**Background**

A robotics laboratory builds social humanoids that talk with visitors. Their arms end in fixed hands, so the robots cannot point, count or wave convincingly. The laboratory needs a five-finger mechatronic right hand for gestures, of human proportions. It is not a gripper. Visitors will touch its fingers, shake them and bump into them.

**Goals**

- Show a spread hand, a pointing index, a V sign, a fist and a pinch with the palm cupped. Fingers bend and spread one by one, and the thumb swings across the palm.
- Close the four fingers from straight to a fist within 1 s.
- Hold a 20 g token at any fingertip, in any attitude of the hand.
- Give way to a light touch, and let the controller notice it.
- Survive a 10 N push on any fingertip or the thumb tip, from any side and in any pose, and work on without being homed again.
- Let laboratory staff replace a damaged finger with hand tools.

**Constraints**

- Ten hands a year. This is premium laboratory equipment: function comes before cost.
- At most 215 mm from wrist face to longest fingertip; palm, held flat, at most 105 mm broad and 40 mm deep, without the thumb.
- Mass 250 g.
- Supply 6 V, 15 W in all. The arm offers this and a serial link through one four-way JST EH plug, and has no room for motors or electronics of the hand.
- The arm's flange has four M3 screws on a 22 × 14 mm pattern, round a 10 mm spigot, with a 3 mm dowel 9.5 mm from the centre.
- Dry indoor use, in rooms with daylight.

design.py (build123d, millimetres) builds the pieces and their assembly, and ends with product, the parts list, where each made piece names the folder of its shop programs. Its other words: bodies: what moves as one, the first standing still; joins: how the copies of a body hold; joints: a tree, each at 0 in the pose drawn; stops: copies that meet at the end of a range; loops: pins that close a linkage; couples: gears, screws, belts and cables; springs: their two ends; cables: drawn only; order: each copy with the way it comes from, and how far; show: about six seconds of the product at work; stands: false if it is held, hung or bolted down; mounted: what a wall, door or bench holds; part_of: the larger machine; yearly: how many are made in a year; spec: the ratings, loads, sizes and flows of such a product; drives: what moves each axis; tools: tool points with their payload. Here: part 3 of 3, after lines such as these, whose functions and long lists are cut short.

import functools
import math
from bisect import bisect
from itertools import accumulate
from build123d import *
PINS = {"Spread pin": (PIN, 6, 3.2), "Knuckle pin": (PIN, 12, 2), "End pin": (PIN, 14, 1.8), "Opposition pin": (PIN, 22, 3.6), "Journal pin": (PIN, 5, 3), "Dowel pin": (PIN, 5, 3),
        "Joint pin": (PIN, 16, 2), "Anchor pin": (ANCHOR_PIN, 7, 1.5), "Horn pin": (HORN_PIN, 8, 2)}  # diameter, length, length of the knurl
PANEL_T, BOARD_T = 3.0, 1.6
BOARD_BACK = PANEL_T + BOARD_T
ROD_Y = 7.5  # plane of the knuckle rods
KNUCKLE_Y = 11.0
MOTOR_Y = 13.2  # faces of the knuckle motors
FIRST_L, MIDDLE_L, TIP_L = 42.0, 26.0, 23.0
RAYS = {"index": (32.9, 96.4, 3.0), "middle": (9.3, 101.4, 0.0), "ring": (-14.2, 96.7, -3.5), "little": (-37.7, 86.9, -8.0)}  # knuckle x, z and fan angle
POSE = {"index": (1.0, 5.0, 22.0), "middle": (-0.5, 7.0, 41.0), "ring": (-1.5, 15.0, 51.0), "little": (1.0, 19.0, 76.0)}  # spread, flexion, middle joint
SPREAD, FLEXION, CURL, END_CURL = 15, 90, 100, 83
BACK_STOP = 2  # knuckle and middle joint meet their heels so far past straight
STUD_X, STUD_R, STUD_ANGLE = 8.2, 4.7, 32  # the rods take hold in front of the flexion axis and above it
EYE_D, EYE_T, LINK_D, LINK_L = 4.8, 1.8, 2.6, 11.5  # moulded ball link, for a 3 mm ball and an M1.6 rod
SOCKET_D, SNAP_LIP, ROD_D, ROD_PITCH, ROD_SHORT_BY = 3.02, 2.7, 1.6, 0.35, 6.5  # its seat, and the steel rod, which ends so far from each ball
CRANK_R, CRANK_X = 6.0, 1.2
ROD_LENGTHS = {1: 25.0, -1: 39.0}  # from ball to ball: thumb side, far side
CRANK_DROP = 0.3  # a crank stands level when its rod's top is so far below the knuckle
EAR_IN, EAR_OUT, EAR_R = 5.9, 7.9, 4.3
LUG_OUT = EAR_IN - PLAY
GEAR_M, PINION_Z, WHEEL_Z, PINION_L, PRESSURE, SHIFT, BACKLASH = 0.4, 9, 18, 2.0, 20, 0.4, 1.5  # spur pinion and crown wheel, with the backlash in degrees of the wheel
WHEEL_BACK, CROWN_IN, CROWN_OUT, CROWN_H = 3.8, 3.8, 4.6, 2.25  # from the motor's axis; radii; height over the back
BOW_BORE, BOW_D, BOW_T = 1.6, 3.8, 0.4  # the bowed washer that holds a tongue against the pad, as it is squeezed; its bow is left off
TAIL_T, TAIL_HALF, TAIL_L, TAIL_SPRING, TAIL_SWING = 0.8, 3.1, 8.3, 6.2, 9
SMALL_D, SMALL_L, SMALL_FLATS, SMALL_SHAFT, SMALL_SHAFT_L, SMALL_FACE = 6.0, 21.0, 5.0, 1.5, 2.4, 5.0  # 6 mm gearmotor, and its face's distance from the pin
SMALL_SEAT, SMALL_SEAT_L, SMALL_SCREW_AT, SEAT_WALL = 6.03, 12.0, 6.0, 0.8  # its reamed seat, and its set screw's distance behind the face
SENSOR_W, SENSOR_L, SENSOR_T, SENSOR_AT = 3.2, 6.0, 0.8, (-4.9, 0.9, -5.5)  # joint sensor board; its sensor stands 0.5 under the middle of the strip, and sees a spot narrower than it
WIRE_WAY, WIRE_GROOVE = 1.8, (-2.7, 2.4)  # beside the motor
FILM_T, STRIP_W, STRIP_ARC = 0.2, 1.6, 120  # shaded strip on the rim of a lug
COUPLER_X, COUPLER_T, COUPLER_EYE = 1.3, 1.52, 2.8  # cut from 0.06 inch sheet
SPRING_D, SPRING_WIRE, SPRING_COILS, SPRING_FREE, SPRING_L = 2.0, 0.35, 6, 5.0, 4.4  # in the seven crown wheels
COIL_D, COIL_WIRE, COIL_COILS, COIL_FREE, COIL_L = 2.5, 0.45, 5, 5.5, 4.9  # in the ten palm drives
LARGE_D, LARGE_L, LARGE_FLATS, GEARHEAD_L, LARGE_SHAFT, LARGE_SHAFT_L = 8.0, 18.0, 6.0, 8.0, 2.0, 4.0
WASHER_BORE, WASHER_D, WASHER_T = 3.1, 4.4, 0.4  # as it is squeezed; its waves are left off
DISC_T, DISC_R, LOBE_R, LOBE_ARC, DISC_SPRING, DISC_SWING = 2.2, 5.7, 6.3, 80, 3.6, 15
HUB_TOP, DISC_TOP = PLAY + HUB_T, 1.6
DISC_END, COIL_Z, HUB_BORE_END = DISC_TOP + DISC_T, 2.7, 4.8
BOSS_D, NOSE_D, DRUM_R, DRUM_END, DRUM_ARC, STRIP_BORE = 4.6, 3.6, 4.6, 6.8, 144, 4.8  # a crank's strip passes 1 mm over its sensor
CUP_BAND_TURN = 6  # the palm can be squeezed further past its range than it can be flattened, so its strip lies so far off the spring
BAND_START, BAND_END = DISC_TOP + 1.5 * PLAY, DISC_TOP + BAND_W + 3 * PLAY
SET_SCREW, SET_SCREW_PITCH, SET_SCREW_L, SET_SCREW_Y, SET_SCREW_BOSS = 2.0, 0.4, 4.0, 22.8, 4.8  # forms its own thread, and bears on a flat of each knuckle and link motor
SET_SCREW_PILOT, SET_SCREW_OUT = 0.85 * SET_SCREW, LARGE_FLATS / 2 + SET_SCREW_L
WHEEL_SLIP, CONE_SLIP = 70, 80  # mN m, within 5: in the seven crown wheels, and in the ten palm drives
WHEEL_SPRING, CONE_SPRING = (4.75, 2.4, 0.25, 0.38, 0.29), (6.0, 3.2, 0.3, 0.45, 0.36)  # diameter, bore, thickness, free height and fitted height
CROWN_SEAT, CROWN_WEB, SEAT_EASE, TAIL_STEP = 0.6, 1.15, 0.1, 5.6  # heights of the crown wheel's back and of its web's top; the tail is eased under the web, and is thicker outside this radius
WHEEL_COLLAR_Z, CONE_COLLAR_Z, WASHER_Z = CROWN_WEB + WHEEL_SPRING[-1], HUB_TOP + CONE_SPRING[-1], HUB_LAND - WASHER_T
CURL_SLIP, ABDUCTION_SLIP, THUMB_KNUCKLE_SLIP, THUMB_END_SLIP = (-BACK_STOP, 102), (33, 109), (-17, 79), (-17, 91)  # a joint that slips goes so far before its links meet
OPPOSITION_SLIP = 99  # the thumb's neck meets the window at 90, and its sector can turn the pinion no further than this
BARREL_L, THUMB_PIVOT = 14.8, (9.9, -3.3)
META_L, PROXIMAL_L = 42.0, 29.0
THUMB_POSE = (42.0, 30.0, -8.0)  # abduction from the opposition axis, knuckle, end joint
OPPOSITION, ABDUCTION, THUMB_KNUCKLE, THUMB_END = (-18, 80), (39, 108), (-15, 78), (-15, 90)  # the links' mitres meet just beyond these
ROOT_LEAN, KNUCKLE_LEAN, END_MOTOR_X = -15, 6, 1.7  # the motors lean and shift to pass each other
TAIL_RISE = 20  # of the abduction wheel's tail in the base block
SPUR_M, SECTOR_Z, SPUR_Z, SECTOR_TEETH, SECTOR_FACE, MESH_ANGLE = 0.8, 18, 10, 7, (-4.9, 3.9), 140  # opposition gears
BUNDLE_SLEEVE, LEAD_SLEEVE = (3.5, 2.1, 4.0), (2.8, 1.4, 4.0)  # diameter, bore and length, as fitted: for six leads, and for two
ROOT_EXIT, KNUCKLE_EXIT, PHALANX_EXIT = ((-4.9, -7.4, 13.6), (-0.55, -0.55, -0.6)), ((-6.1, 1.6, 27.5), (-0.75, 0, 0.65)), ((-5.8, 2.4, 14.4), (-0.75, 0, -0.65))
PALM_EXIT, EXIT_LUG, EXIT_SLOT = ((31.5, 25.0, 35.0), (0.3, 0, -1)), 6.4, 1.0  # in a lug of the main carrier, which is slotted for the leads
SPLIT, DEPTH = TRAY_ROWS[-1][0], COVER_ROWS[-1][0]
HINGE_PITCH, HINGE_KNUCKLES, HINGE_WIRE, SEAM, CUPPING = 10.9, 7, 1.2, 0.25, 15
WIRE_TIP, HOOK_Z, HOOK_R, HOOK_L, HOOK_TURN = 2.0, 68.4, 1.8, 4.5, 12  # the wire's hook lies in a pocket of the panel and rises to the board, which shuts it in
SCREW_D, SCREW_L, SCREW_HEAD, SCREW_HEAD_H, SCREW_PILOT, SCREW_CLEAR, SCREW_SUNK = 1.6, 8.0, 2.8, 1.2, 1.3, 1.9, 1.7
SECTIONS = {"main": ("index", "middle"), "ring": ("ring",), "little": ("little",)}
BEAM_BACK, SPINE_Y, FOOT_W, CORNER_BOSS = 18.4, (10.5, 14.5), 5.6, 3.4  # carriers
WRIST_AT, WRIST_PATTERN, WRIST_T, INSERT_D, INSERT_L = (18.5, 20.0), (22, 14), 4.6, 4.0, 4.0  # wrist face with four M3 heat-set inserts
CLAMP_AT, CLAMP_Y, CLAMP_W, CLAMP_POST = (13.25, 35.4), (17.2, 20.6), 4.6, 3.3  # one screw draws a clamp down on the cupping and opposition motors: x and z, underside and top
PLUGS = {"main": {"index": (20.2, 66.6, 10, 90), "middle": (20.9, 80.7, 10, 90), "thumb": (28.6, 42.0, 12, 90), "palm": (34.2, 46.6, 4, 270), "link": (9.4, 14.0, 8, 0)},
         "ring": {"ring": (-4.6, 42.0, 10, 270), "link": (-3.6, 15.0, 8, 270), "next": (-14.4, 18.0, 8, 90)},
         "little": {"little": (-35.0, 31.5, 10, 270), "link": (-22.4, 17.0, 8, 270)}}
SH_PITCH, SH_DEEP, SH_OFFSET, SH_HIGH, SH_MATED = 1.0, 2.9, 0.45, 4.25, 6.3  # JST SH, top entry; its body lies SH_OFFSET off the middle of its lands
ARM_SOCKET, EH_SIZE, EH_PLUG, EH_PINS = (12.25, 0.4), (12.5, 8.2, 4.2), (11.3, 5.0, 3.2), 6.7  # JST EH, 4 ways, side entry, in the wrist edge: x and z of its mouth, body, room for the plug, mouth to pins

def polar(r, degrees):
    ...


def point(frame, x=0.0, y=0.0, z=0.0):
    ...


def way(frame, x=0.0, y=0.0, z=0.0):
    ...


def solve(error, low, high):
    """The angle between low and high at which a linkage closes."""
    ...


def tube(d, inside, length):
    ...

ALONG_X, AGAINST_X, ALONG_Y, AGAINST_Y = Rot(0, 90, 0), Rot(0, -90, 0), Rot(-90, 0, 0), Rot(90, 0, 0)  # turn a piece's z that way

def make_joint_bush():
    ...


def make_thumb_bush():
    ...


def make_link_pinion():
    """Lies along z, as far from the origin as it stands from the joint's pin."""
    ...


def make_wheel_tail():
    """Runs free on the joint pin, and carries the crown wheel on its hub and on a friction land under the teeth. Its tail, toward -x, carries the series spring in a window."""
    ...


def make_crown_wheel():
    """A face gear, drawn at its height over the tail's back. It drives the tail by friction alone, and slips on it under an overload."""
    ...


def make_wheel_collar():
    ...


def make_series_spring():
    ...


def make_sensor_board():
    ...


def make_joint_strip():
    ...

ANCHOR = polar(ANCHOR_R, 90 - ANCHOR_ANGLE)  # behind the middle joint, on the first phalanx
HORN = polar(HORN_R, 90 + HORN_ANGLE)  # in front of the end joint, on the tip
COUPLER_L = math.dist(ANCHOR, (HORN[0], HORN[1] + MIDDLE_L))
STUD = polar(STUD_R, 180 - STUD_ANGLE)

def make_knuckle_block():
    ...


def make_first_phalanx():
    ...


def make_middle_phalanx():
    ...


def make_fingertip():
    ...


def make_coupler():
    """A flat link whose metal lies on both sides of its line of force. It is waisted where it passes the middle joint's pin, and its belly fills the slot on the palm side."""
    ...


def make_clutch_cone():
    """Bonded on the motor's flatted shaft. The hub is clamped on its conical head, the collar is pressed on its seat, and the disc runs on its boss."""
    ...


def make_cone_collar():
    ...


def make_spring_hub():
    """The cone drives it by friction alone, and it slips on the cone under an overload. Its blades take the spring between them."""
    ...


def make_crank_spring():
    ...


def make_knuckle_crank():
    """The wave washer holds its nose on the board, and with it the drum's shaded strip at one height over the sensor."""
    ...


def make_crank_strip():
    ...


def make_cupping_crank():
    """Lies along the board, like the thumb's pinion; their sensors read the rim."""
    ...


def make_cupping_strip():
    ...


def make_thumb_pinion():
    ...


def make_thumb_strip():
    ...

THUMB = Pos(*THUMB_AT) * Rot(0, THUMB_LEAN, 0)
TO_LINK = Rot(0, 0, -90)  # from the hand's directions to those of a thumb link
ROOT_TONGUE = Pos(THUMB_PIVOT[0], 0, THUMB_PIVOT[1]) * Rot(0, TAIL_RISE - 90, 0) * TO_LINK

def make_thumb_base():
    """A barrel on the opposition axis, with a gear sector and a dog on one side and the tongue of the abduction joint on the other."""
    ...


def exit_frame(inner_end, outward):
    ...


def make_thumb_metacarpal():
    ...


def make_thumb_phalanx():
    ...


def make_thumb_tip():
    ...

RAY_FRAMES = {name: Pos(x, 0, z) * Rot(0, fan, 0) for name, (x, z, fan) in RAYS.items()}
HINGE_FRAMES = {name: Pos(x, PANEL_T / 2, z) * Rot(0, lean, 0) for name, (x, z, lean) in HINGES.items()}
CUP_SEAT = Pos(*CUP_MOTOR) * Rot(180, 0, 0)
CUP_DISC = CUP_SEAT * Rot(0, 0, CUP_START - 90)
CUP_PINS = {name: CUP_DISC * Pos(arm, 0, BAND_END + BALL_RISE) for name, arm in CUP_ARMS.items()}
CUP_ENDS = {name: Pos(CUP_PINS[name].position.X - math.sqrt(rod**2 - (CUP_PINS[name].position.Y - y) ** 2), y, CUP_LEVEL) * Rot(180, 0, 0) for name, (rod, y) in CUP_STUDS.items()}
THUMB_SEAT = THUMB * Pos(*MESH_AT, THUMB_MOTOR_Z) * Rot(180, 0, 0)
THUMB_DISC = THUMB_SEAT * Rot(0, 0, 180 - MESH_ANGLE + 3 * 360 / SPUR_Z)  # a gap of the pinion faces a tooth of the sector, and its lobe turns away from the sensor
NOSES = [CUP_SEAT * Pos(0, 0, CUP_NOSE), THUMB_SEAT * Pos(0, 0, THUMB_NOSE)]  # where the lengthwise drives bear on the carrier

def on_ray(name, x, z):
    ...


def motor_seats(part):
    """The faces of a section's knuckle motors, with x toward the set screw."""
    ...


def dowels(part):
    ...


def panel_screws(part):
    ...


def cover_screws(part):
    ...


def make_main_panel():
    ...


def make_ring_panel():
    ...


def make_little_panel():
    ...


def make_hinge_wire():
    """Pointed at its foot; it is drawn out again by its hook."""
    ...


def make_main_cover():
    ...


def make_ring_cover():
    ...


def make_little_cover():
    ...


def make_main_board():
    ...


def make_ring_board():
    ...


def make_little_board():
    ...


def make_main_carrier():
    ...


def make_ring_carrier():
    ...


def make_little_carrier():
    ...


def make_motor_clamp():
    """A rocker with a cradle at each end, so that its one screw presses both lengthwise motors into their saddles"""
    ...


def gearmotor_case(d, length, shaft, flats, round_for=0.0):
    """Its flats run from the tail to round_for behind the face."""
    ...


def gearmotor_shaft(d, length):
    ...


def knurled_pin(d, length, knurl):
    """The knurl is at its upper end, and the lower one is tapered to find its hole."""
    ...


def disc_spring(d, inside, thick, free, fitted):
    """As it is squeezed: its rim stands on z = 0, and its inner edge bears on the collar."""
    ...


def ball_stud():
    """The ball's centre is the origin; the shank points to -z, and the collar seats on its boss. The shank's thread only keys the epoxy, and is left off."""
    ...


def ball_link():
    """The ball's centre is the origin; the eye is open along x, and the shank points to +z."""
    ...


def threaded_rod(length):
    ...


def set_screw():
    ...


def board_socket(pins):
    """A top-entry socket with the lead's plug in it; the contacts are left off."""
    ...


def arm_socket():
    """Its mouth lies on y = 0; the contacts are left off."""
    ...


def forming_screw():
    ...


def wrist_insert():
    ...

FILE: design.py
class Drive:
    """The geared drive of one joint. fork and tongue: the joint's frame on the link with the motor, and on the other."""

    def __init__(self, fork, tongue, travel, motor_x=0.0, lean=0.0):
        self.fork, self.tongue = fork, tongue
        seat = fork * Pos(motor_x, 0, 0) * Rot(lean, 0, 0)
        along = way(seat.inverse() * tongue, z=1)
        bent = math.degrees(math.atan2(-along.Y, along.Z))
        spin = Rot(0, 0, -bent * WHEEL_Z / PINION_Z)
        self.motor = seat * Pos(0, 0, -SMALL_FACE)
        self.screw = self.motor * Pos(0, SMALL_FLATS / 2 + SET_SCREW_L, -SMALL_SCREW_AT) * ALONG_Y
        self.pin = fork * Pos(PINS["Joint pin"][1] / 2, 0, 0) * AGAINST_X
        self.bush = tongue * Pos(-LUG_OUT, 0, 0) * ALONG_X
        self.washer = tongue * Pos(EAR_IN - BOW_T, 0, 0) * ALONG_X
        self.shaft = self.motor * spin
        self.pinion = seat * spin * Rot(180, 0, 0)
        self.wheel = tongue * Pos(motor_x - WHEEL_BACK, 0, 0) * ALONG_X
        self.spring = tongue * Pos(motor_x - WHEEL_BACK + TAIL_T / 2, -SPRING_L / 2, TAIL_SPRING) * ALONG_Y
        self.sensor = fork * Pos(*SENSOR_AT) * Pos(0, 0, -SENSOR_T)
        self.strip = tongue * Rot(-sum(travel) / 2, 0, 0) * Pos(STRIP_W - LUG_OUT, 0, 0) * AGAINST_X


class Rod:
    """A steel rod with a ball link on each end, between the stud on a crank and a far one."""

    def __init__(self, near, far):
        self.near, self.far = near, far
        along = (far.position - near.position).normalized()
        link = lambda stud, toward: Plane(stud.position, x_dir=toward.cross(way(stud, z=1).cross(toward)), z_dir=toward).location
        self.links = [link(near, along), link(far, -along)]
        self.rod = self.links[1] * Pos(0, 0, ROD_SHORT_BY) * Rot(180, 0, 0)


class Crank:
    """One of a knuckle's two rod-and-crank drives; s is 1 on the thumb side."""

    def __init__(self, ray, first, s):
        length = ROD_LENGTHS[s]
        self.motor = ray * Pos(s * CRANK_X, MOTOR_Y - KNUCKLE_Y, -length - CRANK_DROP) * AGAINST_Y * Rot(0, 0, 90 - s * 90)
        self.upper = first * Pos(s * STUD_X, *STUD) * Rot(0, s * 90, 0)
        stud = lambda angle: self.motor * Rot(0, 0, angle) * Pos(CRANK_R, 0, MOTOR_Y - ROD_Y)
        angle = solve(lambda a: (stud(a).position - self.upper.position).length - length, -70, 70)
        self.disc, self.lower = self.motor * Rot(0, 0, angle), stud(angle)
        self.rod = Rod(self.lower, self.upper)


class Finger:
    def __init__(self, name):
        (x, z, fan), (self.spread, self.flexion, self.curl) = RAYS[name], POSE[name]
        self.name = name
        self.ray = Pos(x, KNUCKLE_Y, z) * Rot(0, fan, 0)
        self.block = self.ray * Rot(0, self.spread, 0)
        self.first = self.block * Rot(self.flexion, 0, 0)
        fork = self.first * Pos(0, 0, FIRST_L)
        self.middle = fork * Rot(self.curl, 0, 0)
        self.drive = Drive(fork, self.middle, (0, CURL))
        tip = lambda angle: self.middle * Pos(0, 0, MIDDLE_L) * Rot(angle, 0, 0)
        self.anchor = point(fork, COUPLER_X, *ANCHOR)
        self.end = solve(lambda a: (point(tip(a), COUPLER_X, *HORN) - self.anchor).length - COUPLER_L, -5, 100)
        self.tip = tip(self.end)
        self.horn = point(self.tip, COUPLER_X, *HORN)
        self.coupler = Plane(self.anchor, x_dir=way(fork, x=1), z_dir=self.horn - self.anchor).location
        self.cranks = [Crank(self.ray, self.first, s) for s in (1, -1)]


FINGERS = [Finger(name) for name in RAYS]
CRANKS = [crank for finger in FINGERS for crank in finger.cranks]
META = THUMB * Pos(THUMB_PIVOT[0], 0, THUMB_PIVOT[1]) * Rot(0, THUMB_POSE[0], 0) * TO_LINK
PROXIMAL = META * Pos(0, 0, META_L) * Rot(THUMB_POSE[1], 0, 0)
THUMB_TIP = PROXIMAL * Pos(0, 0, PROXIMAL_L) * Rot(THUMB_POSE[2], 0, 0)
THUMB_DRIVES = [Drive(META * Rot(180, 0, 0), THUMB * ROOT_TONGUE, [a - 90 - TAIL_RISE for a in ABDUCTION], lean=-ROOT_LEAN),
                Drive(META * Pos(0, 0, META_L), PROXIMAL, THUMB_KNUCKLE, lean=KNUCKLE_LEAN),
                Drive(PROXIMAL * Pos(0, 0, PROXIMAL_L), THUMB_TIP, THUMB_END, END_MOTOR_X)]
DRIVES = [finger.drive for finger in FINGERS] + THUMB_DRIVES
SEATS = [seat for part in SECTIONS for seat in motor_seats(part)] + [CUP_SEAT, THUMB_SEAT]
DISCS = [crank.disc for crank in CRANKS] + [CUP_DISC, THUMB_DISC]
COILS = [disc * Pos(-DISC_SPRING, -COIL_L / 2, COIL_Z) * ALONG_Y for disc in DISCS]
STUDS = [crank.upper for crank in CRANKS] + [crank.lower for crank in CRANKS] + [*CUP_PINS.values(), *CUP_ENDS.values()]
RODS = [crank.rod for crank in CRANKS] + [Rod(pin, CUP_ENDS[name]) for name, pin in CUP_PINS.items()]  # short and long in turn
JOURNALS = [crank.disc * Pos(0, 0, MOTOR_Y - PANEL_T) * Rot(180, 0, 0) for crank in CRANKS] + [nose * Pos(0, 0, PINS["Journal pin"][2] - PINS["Journal pin"][1]) for nose in NOSES]
DOWELS = [(part, Pos(x, PANEL_T, z) * ALONG_Y) for part in SECTIONS for x, z in dowels(part)]
SOCKETS = {pins: [(part, Pos(x, BOARD_BACK, z) * ALONG_Y * Rot(0, 0, turn)) for part in SECTIONS for x, z, ways, turn in PLUGS[part].values() if ways == pins] for pins in (4, 8, 10, 12)}
PANEL_SCREWS = [(part, Pos(x, SCREW_SUNK, z) * AGAINST_Y) for part in SECTIONS for x, z in panel_screws(part)]
COVER_SCREW_PLACES = [(part, Pos(x, DEPTH - SCREW_SUNK, z) * ALONG_Y) for part in SECTIONS for x, z in cover_screws(part)]
CLAMP_SCREW = Pos(CLAMP_AT[0], CLAMP_Y[1], CLAMP_AT[1]) * ALONG_Y
BUNDLE_EXITS = [exit_frame(*PALM_EXIT), META * exit_frame(*ROOT_EXIT)]
LEAD_EXITS = [META * exit_frame(*KNUCKLE_EXIT), PROXIMAL * exit_frame(*PHALANX_EXIT)]
ON_PANEL = Pos(0, PANEL_T, 0) * ALONG_Y
HERE = Location()


def across(frame, length, y=0.0, z=0.0, shift=0.0):
    """The place of a pin that lies along a joint's axis."""
    return frame * Pos(shift - length / 2, y, z) * ALONG_X


if __name__ == "__main__":
    block, first, middle, tip, coupler = make_knuckle_block(), make_first_phalanx(), make_middle_phalanx(), make_fingertip(), make_coupler()
    wheel, pinion, spring, sensor_board, joint_strip = make_crown_wheel(), make_link_pinion(), make_series_spring(), make_sensor_board(), make_joint_strip()
    hub, coil, knuckle_crank, crank_strip, stud, bush = make_spring_hub(), make_crank_spring(), make_knuckle_crank(), make_crank_strip(), ball_stud(), make_joint_bush()
    tail, wheel_collar, wheel_spring = make_wheel_tail(), make_wheel_collar(), disc_spring(*WHEEL_SPRING)
    cone, cone_collar, cone_spring = make_clutch_cone(), make_cone_collar(), disc_spring(*CONE_SPRING)
    bowed_washer, bundle_sleeve, lead_sleeve = tube(BOW_D, BOW_BORE, BOW_T), tube(*BUNDLE_SLEEVE), tube(*LEAD_SLEEVE)
    small_case, small_shaft = gearmotor_case(SMALL_D, SMALL_L, SMALL_SHAFT, SMALL_FLATS), gearmotor_shaft(SMALL_SHAFT, SMALL_SHAFT_L)
    large_case, large_shaft = gearmotor_case(LARGE_D, LARGE_L, LARGE_SHAFT, LARGE_FLATS, GEARHEAD_L), gearmotor_shaft(LARGE_SHAFT, LARGE_SHAFT_L)
    hinge_wire, screw, grub, insert, link, washer = make_hinge_wire(), forming_screw(), set_screw(), wrist_insert(), ball_link(), tube(WASHER_D, WASHER_BORE, WASHER_T)
    short_rod, long_rod = (threaded_rod(length - 2 * ROD_SHORT_BY) for length in ROD_LENGTHS.values())
    socket = {pins: board_socket(pins) for pins in SOCKETS}
    pin = {name: knurled_pin(*size) for name, size in PINS.items()}
    assembly = Compound(children=[
        HERE * make_main_panel(),  # Main panel-1
        HERE * make_ring_panel(),  # Ring panel-1
        HERE * make_little_panel(),  # Little panel-1
        *[hinge * Rot(0, 0, HOOK_TURN) * hinge_wire for hinge in HINGE_FRAMES.values()],  # Hinge wire
        ON_PANEL * make_main_board(),  # Main board-1
        ON_PANEL * make_ring_board(),  # Ring board-1
        ON_PANEL * make_little_board(),  # Little board-1
        Pos(ARM_SOCKET[0], BOARD_BACK, ARM_SOCKET[1]) * ALONG_Y * arm_socket(),  # Arm socket-1
        *[place * socket[4] for _, place in SOCKETS[4]],  # Palm socket
        *[place * socket[8] for _, place in SOCKETS[8]],  # Link socket
        *[place * socket[10] for _, place in SOCKETS[10]],  # Finger socket
        *[place * socket[12] for _, place in SOCKETS[12]],  # Thumb socket
        HERE * make_main_carrier(),  # Main carrier-1
        HERE * make_ring_carrier(),  # Ring carrier-1
        HERE * make_little_carrier(),  # Little carrier-1
        HERE * make_main_cover(),  # Main cover-1
        HERE * make_ring_cover(),  # Ring cover-1
        HERE * make_little_cover(),  # Little cover-1
        *[place * screw for _, place in PANEL_SCREWS + COVER_SCREW_PLACES],  # Screw
        HERE * make_motor_clamp(),  # Motor clamp-1
        CLAMP_SCREW * screw,  # Screw-16
        *[Pos(*WRIST_AT) * place * Rot(180, 0, 0) * insert for place in GridLocations(*WRIST_PATTERN, 2, 2)],  # Wrist insert
        *[place * pin["Dowel pin"] for _, place in DOWELS],  # Dowel pin
        *[f.block * block for f in FINGERS],  # Knuckle block
        *[f.first * first for f in FINGERS],  # First phalanx
        *[f.middle * middle for f in FINGERS],  # Middle phalanx
        *[f.tip * tip for f in FINGERS],  # Fingertip
        *[f.coupler * coupler for f in FINGERS],  # Coupler
        THUMB * make_thumb_base(),  # Thumb base-1
        META * make_thumb_metacarpal(),  # Thumb metacarpal-1
        PROXIMAL * make_thumb_phalanx(),  # Thumb phalanx-1
        THUMB_TIP * make_thumb_tip(),  # Thumb tip-1
        *[d.motor * Rot(0, 0, 90) * small_case for d in DRIVES],  # Link motor
        *[d.shaft * small_shaft for d in DRIVES],  # Link motor shaft
        *[d.pinion * pinion for d in DRIVES],  # Link pinion
        *[d.wheel * wheel for d in DRIVES],  # Crown wheel
        *[d.wheel * tail for d in DRIVES],  # Wheel tail
        *[d.wheel * Pos(0, 0, CROWN_WEB) * wheel_spring for d in DRIVES],  # Wheel disc spring
        *[d.wheel * Pos(0, 0, WHEEL_COLLAR_Z) * wheel_collar for d in DRIVES],  # Wheel collar
        *[d.spring * spring for d in DRIVES],  # Series spring
        *[d.sensor * sensor_board for d in DRIVES],  # Sensor board
        *[d.strip * joint_strip for d in DRIVES],  # Joint strip
        *[seat * large_case for seat in SEATS],  # Palm motor
        *[disc * large_shaft for disc in DISCS],  # Palm motor shaft
        *[seat * Pos(SET_SCREW_OUT, 0, MOTOR_Y - SET_SCREW_Y) * ALONG_X * grub for seat in SEATS[:8]],  # Set screw
        *[d.screw * grub for d in DRIVES],  # Set screw
        *[disc * hub for disc in DISCS],  # Spring hub
        *[disc * cone for disc in DISCS],  # Clutch cone
        *[disc * Pos(0, 0, HUB_TOP) * cone_spring for disc in DISCS],  # Cone disc spring
        *[disc * Pos(0, 0, CONE_COLLAR_Z) * cone_collar for disc in DISCS],  # Cone collar
        *[disc * Pos(0, 0, WASHER_Z) * washer for disc in DISCS],  # Wave washer
        *[place * coil for place in COILS],  # Crank spring
        *[c.disc * knuckle_crank for c in CRANKS],  # Knuckle crank
        *[c.disc * Pos(0, 0, DRUM_END) * crank_strip for c in CRANKS],  # Crank strip
        *[place * pin["Journal pin"] for place in JOURNALS],  # Journal pin
        *[rod.rod * short_rod for rod in RODS[0::2]],  # Short rod
        *[rod.rod * long_rod for rod in RODS[1::2]],  # Long rod
        *[place * link for rod in RODS for place in rod.links],  # Ball link
        *[place * stud for place in STUDS],  # Ball stud
        CUP_DISC * make_cupping_crank(),  # Cupping crank-1
        CUP_DISC * Rot(0, 0, CUP_BAND_TURN) * Pos(0, 0, BAND_START) * make_cupping_strip(),  # Cupping strip-1
        THUMB_DISC * make_thumb_pinion(),  # Thumb pinion-1
        THUMB_SEAT * Rot(0, 0, (OPPOSITION[0] + OPPOSITION_SLIP) / 2 * SECTOR_Z / SPUR_Z - 90) * Pos(0, 0, BAND_START) * make_thumb_strip(),  # Thumb strip-1
        *[f.block * Pos(0, PANEL_T - KNUCKLE_Y, 0) * ALONG_Y * pin["Spread pin"] for f in FINGERS],  # Spread pin

        *[f.ray * Pos(0, BEAM_BACK - KNUCKLE_Y + 0.5 - PINS["Spread pin"][1], 0) * ALONG_Y * pin["Spread pin"] for f in FINGERS],  # Spread pin
        *[across(f.first, PINS["Knuckle pin"][1]) * pin["Knuckle pin"] for f in FINGERS],  # Knuckle pin
        *[d.pin * pin["Joint pin"] for d in DRIVES],  # Joint pin
        *[d.bush * bush for d in DRIVES[:6]],  # Joint bush
        DRIVES[6].bush * make_thumb_bush(),  # Thumb bush-1
        *[d.washer * bowed_washer for d in DRIVES],  # Bowed washer
        *[place * bundle_sleeve for place in BUNDLE_EXITS],  # Bundle sleeve
        *[place * lead_sleeve for place in LEAD_EXITS],  # Lead sleeve
        *[across(f.tip, PINS["End pin"][1]) * pin["End pin"] for f in FINGERS],  # End pin
        *[across(f.drive.fork, PINS["Anchor pin"][1], *ANCHOR, shift=4.0) * pin["Anchor pin"] for f in FINGERS],  # Anchor pin
        *[across(f.tip, PINS["Horn pin"][1], *HORN, shift=0.6) * pin["Horn pin"] for f in FINGERS],  # Horn pin
        THUMB * Pos(0, 0, BARREL_L / 2 + 3) * Rot(180, 0, 0) * pin["Opposition pin"],  # Opposition pin-1
    ])


# ======== The product: what moves as one, how it is joined, driven, wired and put together

X, Y, Z = (1, 0, 0), (0, 1, 0), (0, 0, 1)
WHITE, BLUE, GREY = "#e9eef3 plastic", "#4f8bd0 plastic", "#4a4d52 plastic"
PALMS = {"main": "palm", "ring": "ring palm", "little": "little palm"}
SECTION_OF = {name: part for part, names in SECTIONS.items() for name in names}
SMALL_MOTOR = "planetary gear motor 6 x 21 mm with two flats, 700:1, metal gears, output in two ball bearings for 8 N radial at 5 mm, 6 V 0.25 A, 25 mN m rated, 60 rpm, with leads"
LARGE_MOTOR = "planetary gear motor 8 x 18 mm with a flatted can, 700:1, metal gears, 6 V 0.25 A, 45 mN m rated, 30 rpm, with leads"
BALL_JOINT = "miniature ball joint: moulded link with a self-locking thread for an M1.6 rod, sold on its 3 mm ball stud with an M2 shank, matched without play"
LINK_TORQUE, PEAK = 0.042, 1.2  # a link motor through its 2:1 pair at 85 %; what a motor's series resistor allows over its rating
bodies, joints, joins, loops, couples, springs, drives, stops = {name: [] for name in PALMS.values()}, [], [], [], [], [], [], []


def carry(body, *copies):
    bodies.setdefault(body, []).extend(copies)


def fix(body, copy, to, how):
    carry(body, copy)
    joins.append([copy, to, how])


def hinge(name, on, moves, frame, axis, travel=None, now=0.0, **more):
    joints.append({"name": name, "type": "hinge", "on": on, "moves": moves, "at": frame.position, "axis": way(frame, *axis), **more} | ({"range": [end - now for end in travel]} if travel else {}))


def rod_copies(n):
    return f"Ball link-{2 * n - 1}", f"{'Short' if n % 2 else 'Long'} rod-{(n + 1) // 2}", f"Ball link-{2 * n}"


def ball_rod(n, body, crank_body, far_body):
    rod, (near_link, steel, far_link) = RODS[n - 1], rod_copies(n)
    carry(body, near_link, steel, far_link)
    joints.append({"name": body, "type": "ball", "on": crank_body, "moves": body, "at": rod.near.position, "axis": way(rod.near, *Z), "range": {"tilt": [-15, 15], "lean": [-15, 15], "turn": [-110, 110]}})
    loops.append({"between": [body, far_body], "type": "ball", "at": rod.far.position, "axis": way(rod.far, *Z)})


def series_spring(copy, place, length, driver, driven):
    carry(driven, copy)
    springs.append({"copy": copy, "from": [driver, place.position], "to": [driven, point(place, z=length)], "window": True})


def driven(joint, motor, n, rated, speed, **more):
    drives.append({"joint": joint, "by": [f"{motor}-{n}", f"{motor} shaft-{n}"], "rated": rated, "peak": round(PEAK * rated, 3), "speed": speed, "brake": False, **more})


def palm_drive(n, name, palm, disc):
    """Motor, slip clutch, hub, wave washer and series spring behind the body name."""
    carry(palm, f"Palm motor-{n}")
    carry(name, disc, f"Wave washer-{n}")
    carry(f"{name} hub", f"Spring hub-{n}", f"Cone disc spring-{n}")
    carry(f"{name} cone", f"Palm motor shaft-{n}")
    fix(f"{name} cone", f"Clutch cone-{n}", f"Palm motor shaft-{n}", "glue")
    fix(f"{name} cone", f"Cone collar-{n}", f"Clutch cone-{n}", "press")
    hinge(name, palm, name, DISCS[n - 1] * Pos(0, 0, DISC_END), Z)
    hinge(f"{name} spring", name, f"{name} hub", DISCS[n - 1] * Pos(0, 0, DISC_TOP + 1), Z, (-DISC_SWING, DISC_SWING))
    hinge(f"{name} clutch", f"{name} hub", f"{name} cone", DISCS[n - 1] * Pos(0, 0, HUB_TOP), Z, holds_by=[f"Clutch cone-{n}", f"Spring hub-{n}"])
    stops.extend({"joint": f"{name} spring", "at": s * DISC_SWING, "between": [f"Spring hub-{n}", disc]} for s in (1, -1))
    series_spring(f"Crank spring-{n}", COILS[n - 1], COIL_L, f"{name} hub", name)


def bush_of(n):
    return "Thumb bush-1" if n == len(DRIVES) else f"Joint bush-{n}"


def crown_drive(n, name, fork, tongue, travel, slip, now, speed, reverse=False, after=()):
    """fork, tongue: (body, copy). The motor turns the wheel, the wheel its tail through the slip clutch, and the tail moves the tongue through the spring. reverse: the fork is the link that moves."""
    drive, wheel, tail = DRIVES[n - 1], f"{name} wheel", f"{name} tail"
    carry(fork[0], f"Link motor-{n}", f"Set screw-{n + len(CRANKS)}")
    for copy, how in ((f"Sensor board-{n}", "glue"), (f"Joint pin-{n}", "press")):
        fix(fork[0], copy, fork[1], how)
    carry(tongue[0], bush_of(n), f"Bowed washer-{n}")
    fix(tongue[0], f"Joint strip-{n}", tongue[1], "glue")
    carry(wheel, f"Crown wheel-{n}", f"Wheel disc spring-{n}")
    carry(tail, f"Wheel tail-{n}")
    fix(tail, f"Wheel collar-{n}", f"Wheel tail-{n}", "press")
    carry(f"{name} pinion", f"Link motor shaft-{n}")
    fix(f"{name} pinion", f"Link pinion-{n}", f"Link motor shaft-{n}", "glue")
    axis, swing, still = (-1, 0, 0) if reverse else X, (-TAIL_SWING, TAIL_SWING), {f"{name} spring": 0, **dict(after)}
    drives_so, slips_so = {"after": still | {f"{name} clutch": 0}}, {"after": still | {name: 0}, "holds_by": [f"Crown wheel-{n}", f"Wheel tail-{n}"]}
    if reverse:
        hinge(f"{name} spring", tongue[0], tail, drive.fork, axis, swing)
        hinge(f"{name} clutch", tail, wheel, drive.fork, axis, slip, now, **slips_so)
        hinge(name, wheel, fork[0], drive.fork, axis, travel, now, **drives_so)
    else:
        hinge(name, fork[0], wheel, drive.fork, axis, travel, now, **drives_so)
        hinge(f"{name} clutch", wheel, tail, drive.fork, axis, slip, now, **slips_so)
        hinge(f"{name} spring", tail, tongue[0], drive.fork, axis, swing)
    hinge(f"{name} pinion", fork[0], f"{name} pinion", drive.motor, Z)
    couples.append({"follows": f"{name} pinion", "drive": name, "ratio": -WHEEL_Z / PINION_Z, "between": [f"Link pinion-{n}", f"Crown wheel-{n}"]})
    series_spring(f"Series spring-{n}", drive.spring, SPRING_L, tail, tongue[0])
    driven(name, "Link motor", n, LINK_TORQUE, speed)


# Palm: one crank cups the ring section, and the little section follows by the second rod
for part, palm in PALMS.items():
    carry(palm, *(f"{part.title()} {piece}-1" for piece in ("panel", "board", "carrier", "cover")))
for n, (part, _) in enumerate(PANEL_SCREWS + COVER_SCREW_PLACES, 1):
    carry(PALMS[part], f"Screw-{n}")
for n in range(1, 5):
    fix("palm", f"Wrist insert-{n}", "Main carrier-1", "press")
for n, (part, _) in enumerate(DOWELS, 1):
    fix(PALMS[part], f"Dowel pin-{n}", f"{part.title()} carrier-1", "press")
SOCKET_NAMES = {4: "Palm socket", 8: "Link socket", 10: "Finger socket", 12: "Thumb socket"}
ON_BOARD = [("main", "Arm socket-1")] + [(part, f"{name}-{n}") for pins, name in SOCKET_NAMES.items() for n, (part, _) in enumerate(SOCKETS[pins], 1)]
for part, copy in ON_BOARD:
    fix(PALMS[part], copy, f"{part.title()} board-1", "solder")
for n in (9, 10):
    fix("palm", f"Journal pin-{n}", "Main carrier-1", "press")
carry("palm", "Motor clamp-1", "Screw-16")
palm_drive(9, "cupping crank", "palm", "Cupping crank-1")
fix("cupping crank", "Cupping strip-1", "Cupping crank-1", "glue")
for n, (name, on) in enumerate((("ring", "main"), ("little", "ring")), 1):
    carry(PALMS[on], f"Hinge wire-{n}")
    hinge(f"{name} cupping", PALMS[on], PALMS[name], HINGE_FRAMES[name] * Pos(0, 0, 3 * HINGE_PITCH), Z, (0, CUPPING))
    fix("cupping crank", f"Ball stud-{16 + n}", "Cupping crank-1", "glue")
    fix(PALMS[name], f"Ball stud-{18 + n}", f"{name.title()} carrier-1", "glue")
    ball_rod(8 + n, f"{name} cupping rod", "cupping crank", PALMS[name])
driven("ring cupping", "Palm motor", 9, 0.08, 30)

# Fingers: both rods together flex the knuckle, and against each other they spread it
for n, f in enumerate(FINGERS, 1):
    part = SECTION_OF[f.name]
    palm = PALMS[part]
    block, first, middle, tip, coupler = (f"{f.name} {link}" for link in ("block", "first", "middle", "tip", "coupler"))
    for body, piece in ((block, "Knuckle block"), (first, "First phalanx"), (middle, "Middle phalanx"), (tip, "Fingertip"), (coupler, "Coupler")):
        carry(body, f"{piece}-{n}")
    fix(block, f"Spread pin-{n}", f"Knuckle block-{n}", "press")
    fix(palm, f"Spread pin-{n + 4}", f"{part.title()} carrier-1", "press")
    fix(first, f"Knuckle pin-{n}", f"First phalanx-{n}", "press")
    fix(first, f"Anchor pin-{n}", f"First phalanx-{n}", "press")
    fix(middle, f"End pin-{n}", f"Middle phalanx-{n}", "press")
    fix(tip, f"Horn pin-{n}", f"Fingertip-{n}", "press")
    # Neighbours touch near the ends of the spread, unless they move together.
    # As in a human knuckle, the spread is whole up to 45 degrees of flexion and narrows to 3 at 90, where the board's tongue enters its notch
    hinge(f"{f.name} spread", palm, block, f.ray, Y, (-SPREAD, SPREAD), f.spread)
    stops.extend({"joint": f"{f.name} spread", "at": s * SPREAD - f.spread, "between": [f"Knuckle block-{n}", f"{part.title()} carrier-1"]} for s in (1, -1))
    hinge(f"{f.name} knuckle", block, first, f.first, X, (-BACK_STOP, FLEXION), f.flexion)
    stops.append({"joint": f"{f.name} knuckle", "at": -BACK_STOP - f.flexion, "between": [f"First phalanx-{n}", f"Knuckle block-{n}"]})
    crown_drive(n, f"{f.name} curl", (first, f"First phalanx-{n}"), (middle, f"Middle phalanx-{n}"), (-BACK_STOP, CURL), CURL_SLIP, f.curl, 120)
    stops.append({"joint": f"{f.name} curl", "at": -BACK_STOP - f.curl, "between": [f"Middle phalanx-{n}", f"First phalanx-{n}"]})
    hinge(f"{f.name} end", middle, tip, f.tip, X, (0, END_CURL), f.end, after={f"{f.name} curl spring": 0, f"{f.name} curl clutch": 0})
    hinge(coupler, first, coupler, f.coupler, X, after={f"{f.name} curl spring": 0, f"{f.name} curl clutch": 0})
    loops.append({"between": [coupler, tip], "at": f.horn, "axis": way(f.tip, *X)})
    for k, rod in ((2 * n - 1, "short"), (2 * n, "long")):
        name = f"{f.name} {rod} crank"
        palm_drive(k, name, palm, f"Knuckle crank-{k}")
        carry(palm, f"Set screw-{k}")
        fix(name, f"Journal pin-{k}", f"Knuckle crank-{k}", "press")
        fix(name, f"Crank strip-{k}", f"Knuckle crank-{k}", "glue")
        fix(name, f"Ball stud-{k + 8}", f"Knuckle crank-{k}", "glue")
        fix(first, f"Ball stud-{k}", f"First phalanx-{n}", "glue")
        ball_rod(k, f"{f.name} {rod} rod", name, first)
    driven(f"{f.name} knuckle", "Palm motor", 2 * n - 1, 0.05, 120, **{"with": f"{f.name} spread"})
    driven(f"{f.name} spread", "Palm motor", 2 * n, 0.05, 90, **{"with": f"{f.name} knuckle"})

# Thumb
THUMB_CLEAR = {"thumb abduction": 35}  # it swings out from the palm before it curls
base, meta, phalanx, tip = links = [(name.lower(), f"{name}-1") for name in ("Thumb base", "Thumb metacarpal", "Thumb phalanx", "Thumb tip")]
for link in links:
    carry(*link)
fix("palm", "Opposition pin-1", "Main carrier-1", "press")
for sleeve, (body, holder) in (("Bundle sleeve-1", ("palm", "Main carrier-1")), ("Bundle sleeve-2", meta), ("Lead sleeve-1", meta), ("Lead sleeve-2", phalanx)):
    fix(body, sleeve, holder, "press")
hinge("thumb opposition", "palm", "thumb base", THUMB, (0, 0, -1), OPPOSITION)
stops.append({"joint": "thumb opposition", "at": OPPOSITION[0], "between": ["Thumb base-1", "Main carrier-1"]})
couples.append({"follows": "thumb pinion", "drive": "thumb opposition", "ratio": -SECTOR_Z / SPUR_Z, "between": ["Thumb pinion-1", "Thumb base-1"]})
palm_drive(10, "thumb pinion", "palm", "Thumb pinion-1")
fix("thumb pinion", "Thumb strip-1", "Thumb pinion-1", "glue")
driven("thumb opposition", "Palm motor", 10, 0.06, 90)
crown_drive(5, "thumb abduction", meta, base, ABDUCTION, ABDUCTION_SLIP, THUMB_POSE[0], 90, reverse=True)
crown_drive(6, "thumb knuckle", meta, phalanx, THUMB_KNUCKLE, THUMB_KNUCKLE_SLIP, THUMB_POSE[1], 120, after=THUMB_CLEAR)
crown_drive(7, "thumb end", phalanx, tip, THUMB_END, THUMB_END_SLIP, THUMB_POSE[2], 120, after=THUMB_CLEAR)


# ---- Order of assembly

def put(copies, toward=None, travel=40):
    step = {"put": [copies] if isinstance(copies, str) else list(copies)}
    return step | {"from": Vector(toward), "travel": travel} if toward is not None else step


def put_by(copy, *moves):
    return {"put": [copy], "path": [Vector(move) for move in moves]}


def group(name, *steps):
    return {"group": name, "steps": list(steps)}


def numbered(piece, numbers):
    return [f"{piece}-{n}" for n in numbers]


def fit_motor(n):
    """Sensor board into its pocket, pinion on the shaft, motor into its seat, and the set screw on its flat."""
    d = DRIVES[n - 1]
    return [put_by(f"Sensor board-{n}", way(d.fork, x=1), way(d.fork, z=20)),
            group(f"link motor {n}", put([f"Link motor-{n}", f"Link motor shaft-{n}"]), put(f"Link pinion-{n}", way(d.motor, *Z), 6)),
            put(f"@link motor {n}", way(d.motor, *Z), 45), put(f"Set screw-{n + len(CRANKS)}", way(d.screw, *Z), 15)]


def fit_wheel(n):
    """The clutch is built and set on the bench. The spring goes into the tail's window, and all into the tongue; grease holds bush and washer in its lugs until the pin is in."""
    d = DRIVES[n - 1]
    return [group(f"wheel {n}", put(f"Wheel tail-{n}"), *[put(f"{piece}-{n}", way(d.tongue, *X), 6) for piece in ("Crown wheel", "Wheel disc spring", "Wheel collar", "Series spring")]),
            put(f"@wheel {n}", way(d.tongue, z=-1), 20), put(f"Joint strip-{n}", way(d.strip, x=-1), 10),
            put(bush_of(n), way(d.tongue, x=-1), 10), put(f"Bowed washer-{n}", way(d.tongue, *X), 10)]


def fit_sleeves(piece, places, *numbers):
    return [put(f"{piece}-{n}", way(places[n - 1], *Z), 8) for n in numbers]


def made_up_rod(n, near_stud, far_stud):
    """Both ball joints are screwed on the rod to its length; their studs are then bonded in their holes."""
    near_link, steel, far_link = rod_copies(n)
    along = way(RODS[n - 1].links[0], *Z)
    return group(f"rod {n}", put([near_link, f"Ball stud-{near_stud}"]), put(steel, along, 10), put([far_link, f"Ball stud-{far_stud}"], along, 10))


def finger_steps(n, f):
    axis = way(f.first, *X)
    steps = [put(f"First phalanx-{n}"), *fit_motor(n),
             group(f"{f.name} end", put(f"Fingertip-{n}"), put(f"Coupler-{n}", way(f.coupler, z=-1)), put(f"Horn pin-{n}", axis, 15),
                   put(f"Middle phalanx-{n}", way(f.middle, z=-1), 50), put(f"End pin-{n}", axis, 20), *fit_wheel(n)),
             put(f"@{f.name} end", way(f.first, *Z)), put(f"Joint pin-{n}", -axis, 20), put(f"Anchor pin-{n}", axis, 15),
             group(f"{f.name} cross", put(f"Knuckle block-{n}"), put(f"Spread pin-{n}", PALM_SIDE, 10)), put(f"@{f.name} cross", way(f.block, z=-1), 20), put(f"Knuckle pin-{n}", axis, 20)]
    for k, crank in zip((2 * n - 1, 2 * n), f.cranks):
        steps += [made_up_rod(k, k + 8, k), put(f"@rod {k}", way(crank.upper, *Z), 20)]
    return group(f.name, *steps)


def cartridge(n, disc, *fittings):
    """A palm drive is put together in full view: the clutch is built and set, and goes on the motor with the wave washer; then the spring in its disc, and the disc on the hub."""
    along = way(DISCS[n - 1], *Z)
    clutch = group(f"clutch {n}", put(f"Clutch cone-{n}"), *[put(f"{piece}-{n}", along, 10) for piece in ("Spring hub", "Cone disc spring", "Cone collar")])
    return group(f"drive {n}", put([f"Palm motor-{n}", f"Palm motor shaft-{n}"]), clutch, put(f"@clutch {n}", along, 10), put(f"Wave washer-{n}", along, 10),
                 group(f"disc {n}", put(disc), *fittings, put(f"Crank spring-{n}", -along, 10)), put(f"@disc {n}", along, 10))


def section_steps(part, *first):
    """Drives and fingers go into the carrier from the palm side, and the board closes over their pins."""
    steps = [put(f"{part.title()} carrier-1"), *first, put([f"Dowel pin-{n}" for n, (on, _) in enumerate(DOWELS, 1) if on == part], PALM_SIDE, 10)]
    for n, f in enumerate(FINGERS, 1):
        if f.name in SECTIONS[part]:
            for k in (2 * n - 1, 2 * n):
                steps += [cartridge(k, f"Knuckle crank-{k}", put([f"Crank strip-{k}", f"Journal pin-{k}"], PALM_SIDE, 10)),
                          put(f"@drive {k}", PALM_SIDE), put(f"Set screw-{k}", way(SEATS[k - 1], *X), 6)]
            steps += [put(f"Spread pin-{n + 4}", BACK, 10), finger_steps(n, f), put(f"@{f.name}", PALM_SIDE, 90)]
    board = group(f"{part} circuit", put(f"{part.title()} board-1"), put([copy for on, copy in ON_BOARD if on == part], BACK, 10))
    return group(f"{part} section", *steps, board, put(f"@{part} circuit", PALM_SIDE, 90))


BACK, PALM_SIDE, WRIST = Vector(Y), -Vector(Y), -Vector(Z)
order = [put("Main panel-1"), put("Ring panel-1", PALM_SIDE), put("Little panel-1", PALM_SIDE),
         *[put(f"Hinge wire-{n}", way(frame, *Z), 90) | {"turn": {"at": frame.position, "axis": way(frame, *Z), "angle": 90 - HOOK_TURN}} for n, frame in enumerate(HINGE_FRAMES.values(), 1)],
         section_steps("main", cartridge(10, "Thumb pinion-1", put("Thumb strip-1", way(THUMB_DISC, *Z), 20)), put("@drive 10", BACK), put("Journal pin-10", way(THUMB_SEAT, *Z), 10),
                       cartridge(9, "Cupping crank-1", put("Cupping strip-1", PALM_SIDE, 10)), put("@drive 9", BACK),
                       put("Journal pin-9", WRIST, 30), put_by("Motor clamp-1", BACK * 3, Vector(Z) * 3, BACK * 30), put("Screw-16", BACK, 15), put(numbered("Wrist insert", range(1, 5)), WRIST, 10)),
         section_steps("ring"), section_steps("little"),
         put_by("@little section", BACK * 3, X, BACK * 90), put("@ring section", BACK, 90), put("@main section", BACK, 90), put(numbered("Screw", range(1, 9)), PALM_SIDE, 15),
         *[step for n in (9, 10) for step in (made_up_rod(n, n + 8, n + 10), put_by(f"@rod {n}", WRIST * 2.6, BACK * 30))],
         group("thumb", put("Thumb metacarpal-1"), *fit_motor(5), *fit_motor(6),
               group("thumb end", put("Thumb phalanx-1"), *fit_motor(7), *fit_wheel(6), group("thumb tip", put("Thumb tip-1"), *fit_wheel(7)),
                     put("@thumb tip", way(PROXIMAL, *Z)), put("Joint pin-7", BACK, 25)),
               put("@thumb end", way(THUMB_DRIVES[1].motor, *Z)), put("Joint pin-6", BACK, 25), *fit_sleeves("Lead sleeve", LEAD_EXITS, 1, 2), *fit_sleeves("Bundle sleeve", BUNDLE_EXITS, 2),
               group("thumb root", put("Thumb base-1"), *fit_wheel(5)), put("@thumb root", way(THUMB_DRIVES[0].motor, *Z)), put("Joint pin-5", BACK, 25)),
         put("@thumb", way(THUMB, *polar(-1, MESH_ANGLE)), 50), put("Opposition pin-1", way(THUMB, z=-1), 30), *fit_sleeves("Bundle sleeve", BUNDLE_EXITS, 1),
         put([f"{part.title()} cover-1" for part in SECTIONS], BACK), put(numbered("Screw", range(9, 16)), BACK, 15)]


# ---- Electrics
# Rails: 6 V, 2.5 A with all 17 motors stalled, from the arm through the socket in the wrist edge, which also takes the serial link, and a 3 A fuse; the arm's stop button cuts it, and the watchdog puts the bridges to sleep.
#        3.3 V, 0.25 A, from a regulator on each board; a switched branch of it lights the infrared emitters, so that daylight can be subtracted.
# Motors: 22 ohm in series with each 24 ohm winding hold its stall current to 0.13 A, which spares the gearheads. A bridge chops only above 0.2 A, on a shorted lead.
#        The controller lets a motor stop before it reverses, which could draw as much.
#        The controller takes a joint that is pushed 3 degrees off its place for a touch, or 5 at the thumb's abduction, and lets that bridge coast.
# Main board: the microcontroller and six dual H-bridges. Plugs "index" and "middle": two knuckle motors, link motor and joint sensor;
#        plug "thumb": three link motors and three joint sensors; plug "palm": cupping and opposition motors. Six sensors on the board read the cranks and the thumb pinion.
# Ring and little boards: each a PWM chip, a converter, two dual H-bridges, two crank sensors and its finger's plug; the "link" leads bring the 6 V rail, the I2C bus and the sleep and emitter lines across the hinges.
# A motor's two wires and a sensor's three are each drawn as one lead

PAIR, SINGLE = 0.7, 0.8  # a motor's or sensor's lead, and a single wire
SLACK_LOOP = [(22.6, -3), (23, 5.5), (27, 13), (25.5, 18.5), (20.5, 17)]  # stands behind each knuckle, and pays out as it flexes
cables = []


def course(*stations):
    """stations: (body, frame, points in that frame). At each point a cable heads from the point before to the one after."""
    spots = [(body, point(frame, *p)) for body, frame, *points in stations for p in points]
    heading = lambda k: sum(((b[1] - a[1]).normalized() for a, b in zip(spots[max(k - 1, 0):k + 1], spots[max(k - 1, 0) + 1:k + 2])), Vector()).normalized()
    return [[body, at, heading(k)] for k, (body, at) in enumerate(spots)]


def cable(d, finish, *stations):
    cables.append({"d": d, "finish": finish, "through": course(*stations)})


def strand(bundle, r, angle):
    """The stations of one lead in a bundle, at the distance r from its middle."""
    u, v = polar(r, angle)
    sideways = Vector(X)
    for body, at, heading in course(*bundle):
        sideways = (sideways - heading * sideways.dot(heading)).normalized()
        yield body, HERE, tuple(at + sideways * u + heading.cross(sideways) * v)


def sleeved(body, place, sleeve, out):
    """The way out through a sleeve, or in."""
    return body, place, *[(0, 0, z) for z in (0, sleeve[2] / 2, sleeve[2])][::1 if out else -1]


def terminal(part, name, pin):
    """The place (x, z) of a socket's pin; a half stands for the pins on both sides of it."""
    x, z, pins, turn = PLUGS[part][name]
    at = point(Pos(x, 0, z) * ALONG_Y * Rot(0, 0, turn), (pin - (pins + 1) / 2) * SH_PITCH, SH_OFFSET)
    return at.X, at.Z


def plug(part, name, pin, y):
    """A lead rises from its plug to the depth y."""
    x, z = terminal(part, name, pin)
    return PALMS[part], HERE, (x, BOARD_BACK + SH_MATED, z), (x, y, z)


for part, name, far in (("main", "link", "ring"), ("ring", "next", "little")):
    for k, (pin, colour) in enumerate(((1.5, "red"), (3.5, "black"), (6.5, "white"))):  # supply, return, and a flat lead of four signals; they cross, pin to like pin
        (x0, z0), (x1, z1) = terminal(part, name, pin), terminal(far, "link", pin)
        cable(SINGLE, f"{colour} plastic", plug(part, name, pin, 20.5 + k), (PALMS[part], HERE, ((x0 + x1) / 2, 26 + k, (z0 + z1) / 2)),
              (PALMS[far], HERE, *plug(far, "link", pin, 20.5 + k)[:1:-1]))
for f in FINGERS:
    part = SECTION_OF[f.name]
    palm, ray, (x, z, *_) = PALMS[part], RAY_FRAMES[f.name], PLUGS[part][f.name]
    s = 1 if x > on_ray(f.name, 0, z - RAYS[f.name][1])[0] or f.name == "little" else -1  # the side of the ray on which the leads run
    below = [(s * 6.6, 27.5, -47)] if part != "main" else []
    for k, (crank_side, length) in enumerate(ROD_LENGTHS.items()):
        tail = MOTOR_Y + LARGE_L + 0.55
        run = [(s * 7.2, y + 1.4 * k, at) for _, y, at in below] + [(s * 7.2, 28.4 + 1.4 * k, -length - 5)] * bool(below)
        cable(PAIR, "black plastic", plug(part, f.name, 1.5 + 2 * k, 26 + k),
              (palm, ray, *(run or [(s * 8.2, 28.4, -length - 1.5)]), (s * 5.0, tail - 0.2, -length - 1), (crank_side * CRANK_X + s * 2.4, tail, -length - CRANK_DROP)))
    for pin, shift, inside in ((5.5, 1, [(0.4, 0.6, 12.5), (0, 0, FIRST_L - SMALL_FACE - SMALL_L - 0.3)]),
                               (8.5, -1, [(-1.7, 1.6, 12.5), (*WIRE_GROOVE, 16), (*WIRE_GROOVE, FIRST_L - 12), (WIRE_GROOVE[0] - 0.3, WIRE_GROOVE[1], FIRST_L - 8.9), (-4.6, 2.4, FIRST_L - 6.6)])):
        beside = [(s * 7.2, 22.5 + shift * 0.6, at) for at in ((-44, -20) if part != "main" else ())]
        cable(PAIR, "black plastic", plug(part, f.name, pin, 17),
              (palm, ray, *beside, (s * 5.4, 24.5 + shift * 0.6, -11), *[(shift * 0.6, y, z) for y, z in SLACK_LOOP]),
              (f"{f.name} first", f.first, (shift * 0.6, 9.8, 9), (shift * 0.6, 7.4, 7.5), (shift * 0.6, 2.6, 7.5), (shift * 0.7, 1.0, 10), *inside))
cable(PAIR, "black plastic", plug("main", "palm", 1.5, 23.5), ("palm", HERE, (30, 28.4, 47.5), (22, 28.6, 51.5), (16.5, 23, 53), (12, 16.5, 53.4), (9.6, 12.5, 52.6), (9.2, 11.6, 51.3)))
cable(PAIR, "black plastic", plug("main", "palm", 3.5, 24.5), ("palm", HERE, (30, 29.4, 47.5), (23, 29.4, 47.2), (20.2, 24, 46.8), (19.4, 14.5, 46), (18.6, 12, 43.2)))
# The thumb's bundle hangs in a loop of 50 mm between its two sleeves, which are 46 mm apart at full opposition and abduction; it passes over the sector's teeth, and the carrier's web keeps it from the mesh
THUMB_LOOP = [sleeved("palm", BUNDLE_EXITS[0], BUNDLE_SLEEVE, True),
              ("palm", HERE, (33.3, 25.2, 29), (34.4, 27.7, 22.8), (34.6, 29.3, 18.6), (34.4, 29.3, 14), (34.1, 27, 10.5), (33.8, 22.6, 9.3), (33.5, 18.5, 11.2), (33.4, 16, 15), (33.7, 15, 19.3)),
              ("thumb metacarpal", HERE, (35.3, 13.6, 23.4), (37.4, 12.3, 25.1)), sleeved("thumb metacarpal", BUNDLE_EXITS[1], BUNDLE_SLEEVE, False)]
# The end joint's two leads pass over the knuckle's boss in a loop of 27 mm, whose ends stay 21 to 24 mm apart
KNUCKLE_LOOP = [sleeved("thumb metacarpal", LEAD_EXITS[0], LEAD_SLEEVE, True), ("thumb metacarpal", META, (-10.6, 1.6, 31.5), (-13.6, 1.1, 36.5)),
                ("thumb phalanx", PROXIMAL, (-14.3, 0.7, 1.8), (-10.3, 2.3, 10.4)), sleeved("thumb phalanx", LEAD_EXITS[1], LEAD_SLEEVE, False)]
THUMB_LEADS = [  # from the bundle's end to each sensor and motor: pin, place in the bundle, way in the metacarpal, and way in the phalanx
    (1.5, 0, [(-4.6, -6.5, 17), (-5.2, -6.6, 22.4), (-5.2, -6.6, 24.4), (-4.4, -7, 26.2), (-2.6, -7.2, 26.9), (-0.8, -7, 26.2), (0, -6.8, 25.4)], []),
    (3.5, 60, [(-4.7, -5, 15.3), (-4.9, -1.5, 15.4), (-4.5, 1.2, 15), (-2.6, 2.7, 14.8), (0, 2.8, 15.8)], []),
    (5.5, 120, [(-5, -4.4, 17), (-5, 0.2, 22), (-4.8, 1.3, 25.4)], [(-3.2, 2.9, 15.5), (-0.4, 2.9, 14.4), (0.7, 2.9, 11.5), (0.7, 2.9, 3.3)]),
    (8, 180, [(-4.5, -6.2, 15), (-4.7, -3.8, 14.8), (-4.9, -2.4, 12.4), (-4.9, -2.3, 6.5)], []),
    (9, 240, [(-5.3, -5.6, 17.5), (-4.9, -1.5, 27), (-4.7, 1.9, 32.8), (-4.9, 2.3, 35.5)], []),
    (10, 300, [(-5.6, -4.6, 17.5), (-5.4, 1, 22), (-5, 1.9, 25.4)], [(-4.7, 2.1, 16.5), (-4.6, 2.2, 19.5), (-4.9, 2.3, 22.5)])]
for pin, place, in_metacarpal, in_phalanx in THUMB_LEADS:
    (x, z), (_, y, top) = terminal("main", "thumb", pin), PALM_EXIT[0]
    over_knuckle = strand(KNUCKLE_LOOP, PAIR / 2, 90 if pin < 8 else 270) if in_phalanx else ()
    cable(PAIR, "black plastic", plug("main", "thumb", pin, 17), ("palm", HERE, (x + 1.2, y - 1.5, (z + top) / 2 + 1.5)), *strand(THUMB_LOOP, PAIR, place),
          ("thumb metacarpal", META, *in_metacarpal), *over_knuckle, ("thumb phalanx", PROXIMAL, *in_phalanx))



def gesture(seconds, cupping, thumb, **fingers):
    """Angles from the open hand: thumb (opposition, abduction, knuckle, end joint), and for each finger (spread, knuckle, middle joint)."""
    move = {"ring cupping": cupping, "thumb opposition": thumb[0]}
    for joint, angle, now in zip(("abduction", "knuckle", "end"), thumb[1:], THUMB_POSE):
        move[f"thumb {joint}"] = angle - now
    for f in FINGERS:
        spread, flexion, curl = fingers[f.name]
        move |= {f"{f.name} spread": spread - f.spread, f"{f.name} knuckle": flexion - f.flexion, f"{f.name} curl": curl - f.curl, f"{f.name} curl spring": 0, f"{f.name} curl clutch": 0}
    return {"move": move, "seconds": seconds}


show = [gesture(1.2, 0, (-10, 85, 0, -10), index=(11, 2, 2), middle=(1, 2, 2), ring=(-7, 2, 2), little=(-13, 2, 2)),
        gesture(1.4, 0, (0, 50, 35, 5), index=(0, 2, 4), middle=(0, 75, 90), ring=(0, 75, 90), little=(0, 75, 90)),
        gesture(1.1, 0, (10, 70, 15, 0), index=(10, 2, 2), middle=(-5, 2, 2), ring=(0, 75, 90), little=(0, 75, 90)),
        gesture(1.5, 12, (70, 55, 25, 20), index=(0, 60, 45), middle=(0, 15, 20), ring=(-4, 8, 12), little=(-10, 4, 8)),
        gesture(1.2, 0, (0, *THUMB_POSE), **POSE)]


def made(material, finish, *names, **more):
    return {name: {"folder": name.lower().replace(" ", "_"), "material": material, "finish": finish, **more} for name in names}


product = {
    "name": "Five-finger gesture hand with 17 series-elastic drives",
    "yearly": 10,
    "part_of": "arm of a social humanoid robot",
    "stands": False,
    "mounted": ["Main carrier-1"],
    "pieces": {
        **made("resin", WHITE, "Main panel", "Ring panel", "Little panel", "First phalanx", "Middle phalanx", "Fingertip", "Thumb base", "Thumb metacarpal", "Thumb phalanx", "Thumb tip"),
        **made("PA12", WHITE, "Main cover", "Ring cover", "Little cover", inside="dark grey paint"),  # dark inside, to keep daylight from the sensors
        **made("PA12", BLUE, "Knuckle block", "Knuckle crank", "Cupping crank", "Thumb pinion"),
        **made("PA12", GREY, "Main carrier", "Ring carrier", "Little carrier", "Motor clamp"),
        **made("aluminium 6061-T6", "#4f8bd0 anodised aluminium", "Coupler"),
        **made("aluminium 7075-T6", "grey anodised aluminium", "Spring hub"),
        **made("stainless steel 420", "stainless steel", "Link pinion"),
        **made("wear steel 450 HB", "blackened steel", "Crown wheel", "Wheel tail"),
        **made("alloy steel 42CrMo4", "blackened steel", "Clutch cone", "Cone collar", "Wheel collar"),
        **made("brass C360", "brass", "Joint bush", "Thumb bush"),
        **made("FR4", "green", "Main board", "Ring board", "Little board", "Sensor board"),
        **made("PET", WHITE, "Joint strip", "Crank strip", "Cupping strip", "Thumb strip"),
        **made("stainless steel 304", "stainless steel", "Hinge wire"),
        **made("spring steel", "steel", "Series spring", "Crank spring"),
        "Link motor": {"bought": SMALL_MOTOR, "finish": "blackened steel", "material": "steel", "grams": 2.4},
        "Link motor shaft": {"bought": SMALL_MOTOR, "finish": "steel", "material": "steel", "grams": 0.1},
        "Palm motor": {"bought": LARGE_MOTOR, "finish": "steel", "material": "steel", "grams": 4.6},
        "Palm motor shaft": {"bought": LARGE_MOTOR, "finish": "steel", "material": "steel", "grams": 0.2},

        "Screw": {"bought": "thread-forming screw for plastics 1.6 x 8, pan head T5", "finish": "stainless steel", "material": "stainless steel 304", "grams": 0.17,
                  "threads": [{"male": True, "d": SCREW_D, "pitch": -0.6, "from": [0, 0, 0], "to": [0, 0, -SCREW_L]}]},
        "Wrist insert": {"bought": "INSERT M3x4"},
        "Set screw": {"bought": f"set screw {SET_SCREW:g} x {SET_SCREW_L:g}, hexagon socket, flat point, thread-forming in plastics", "finish": "blackened steel", "material": "steel", "grams": 0.07,
                      "threads": [{"male": True, "d": SET_SCREW, "pitch": -SET_SCREW_PITCH, "from": [0, 0, 0], "to": [0, 0, -SET_SCREW_L]}]},
        **{f"{name} rod": {"bought": f"ROD M{ROD_D:g}x{length - 2 * ROD_SHORT_BY:g}"} for name, length in zip(("Short", "Long"), ROD_LENGTHS.values())},
        "Ball link": {"bought": BALL_JOINT, "finish": BLUE, "material": "acetal (POM)", "grams": 0.08,
                      "threads": [{"male": False, "d": ROD_D, "pitch": ROD_PITCH, "from": [0, 0, LINK_L], "to": [0, 0, ROD_SHORT_BY - 1]}]},
        "Ball stud": {"bought": BALL_JOINT, "finish": "stainless steel", "material": "stainless steel 304"},
        "Wave washer": {"bought": "wave washer 3.1 x 4.4 for miniature bearings, 0.9 high when free, 1.5 N at 0.4", "finish": "steel", "material": "spring steel", "grams": 0.01},
        "Bowed washer": {"bought": f"bowed spring washer {BOW_BORE:g} x {BOW_D:g}, 0.8 high when free, 1.5 N at {BOW_T:g}", "finish": "steel", "material": "stainless spring steel 301", "grams": 0.01},
        **{name: {"bought": f"disc spring {d:g} x {inside:g} x {thick:g}, {free:g} high when free, {newtons} N at {fitted:g}, for a slip torque of {slip} mN m", "finish": "steel", "material": "spring steel"}
           for name, (d, inside, thick, free, fitted), newtons, slip in (("Wheel disc spring", WHEEL_SPRING, 86, WHEEL_SLIP), ("Cone disc spring", CONE_SPRING, 98, CONE_SLIP))},
        **{name: {"bought": f"silicone cable sleeve {inside:g} x {d:g} x {length:g}", "finish": "black rubber", "material": "silicone"}
           for name, (d, inside, length) in (("Bundle sleeve", BUNDLE_SLEEVE), ("Lead sleeve", LEAD_SLEEVE))},
        "Arm socket": {"bought": "JST EH header S4B-EH, 4 ways, side entry, 3 A", "finish": WHITE, "material": "PA6", "grams": 0.4},
        **{name: {"bought": f"JST SH header BM{pins:02}B-SRSS-TB with its plug, {pins} ways, 1 A", "finish": WHITE, "material": "PA6", "grams": round(0.025 * (pins + 2), 2)}
           for pins, name in SOCKET_NAMES.items()},
        **{name: {"bought": f"knurled pin for plastics {d:g} x {length}, shank d8, straight knurl at one end", "finish": "stainless steel", "material": "stainless steel 304"}
           for name, (d, length, _) in PINS.items()},
    },
    "bodies": bodies, "joins": joins, "joints": joints, "stops": stops, "loops": loops, "couples": couples, "springs": springs, "drives": drives,
    "tools": [{"on": f"Fingertip-{n}", "at": point(f.tip, 0, -6, 15), "payload_kg": 0.02} for n, f in enumerate(FINGERS, 1)]
    + [{"on": "Thumb tip-1", "at": point(THUMB_TIP, 0, -7, 20), "payload_kg": 0.02}],
    "cables": cables, "order": order, "show": show,
    "spec": {"grams": 250, "volts": 6, "watts": 15},
}
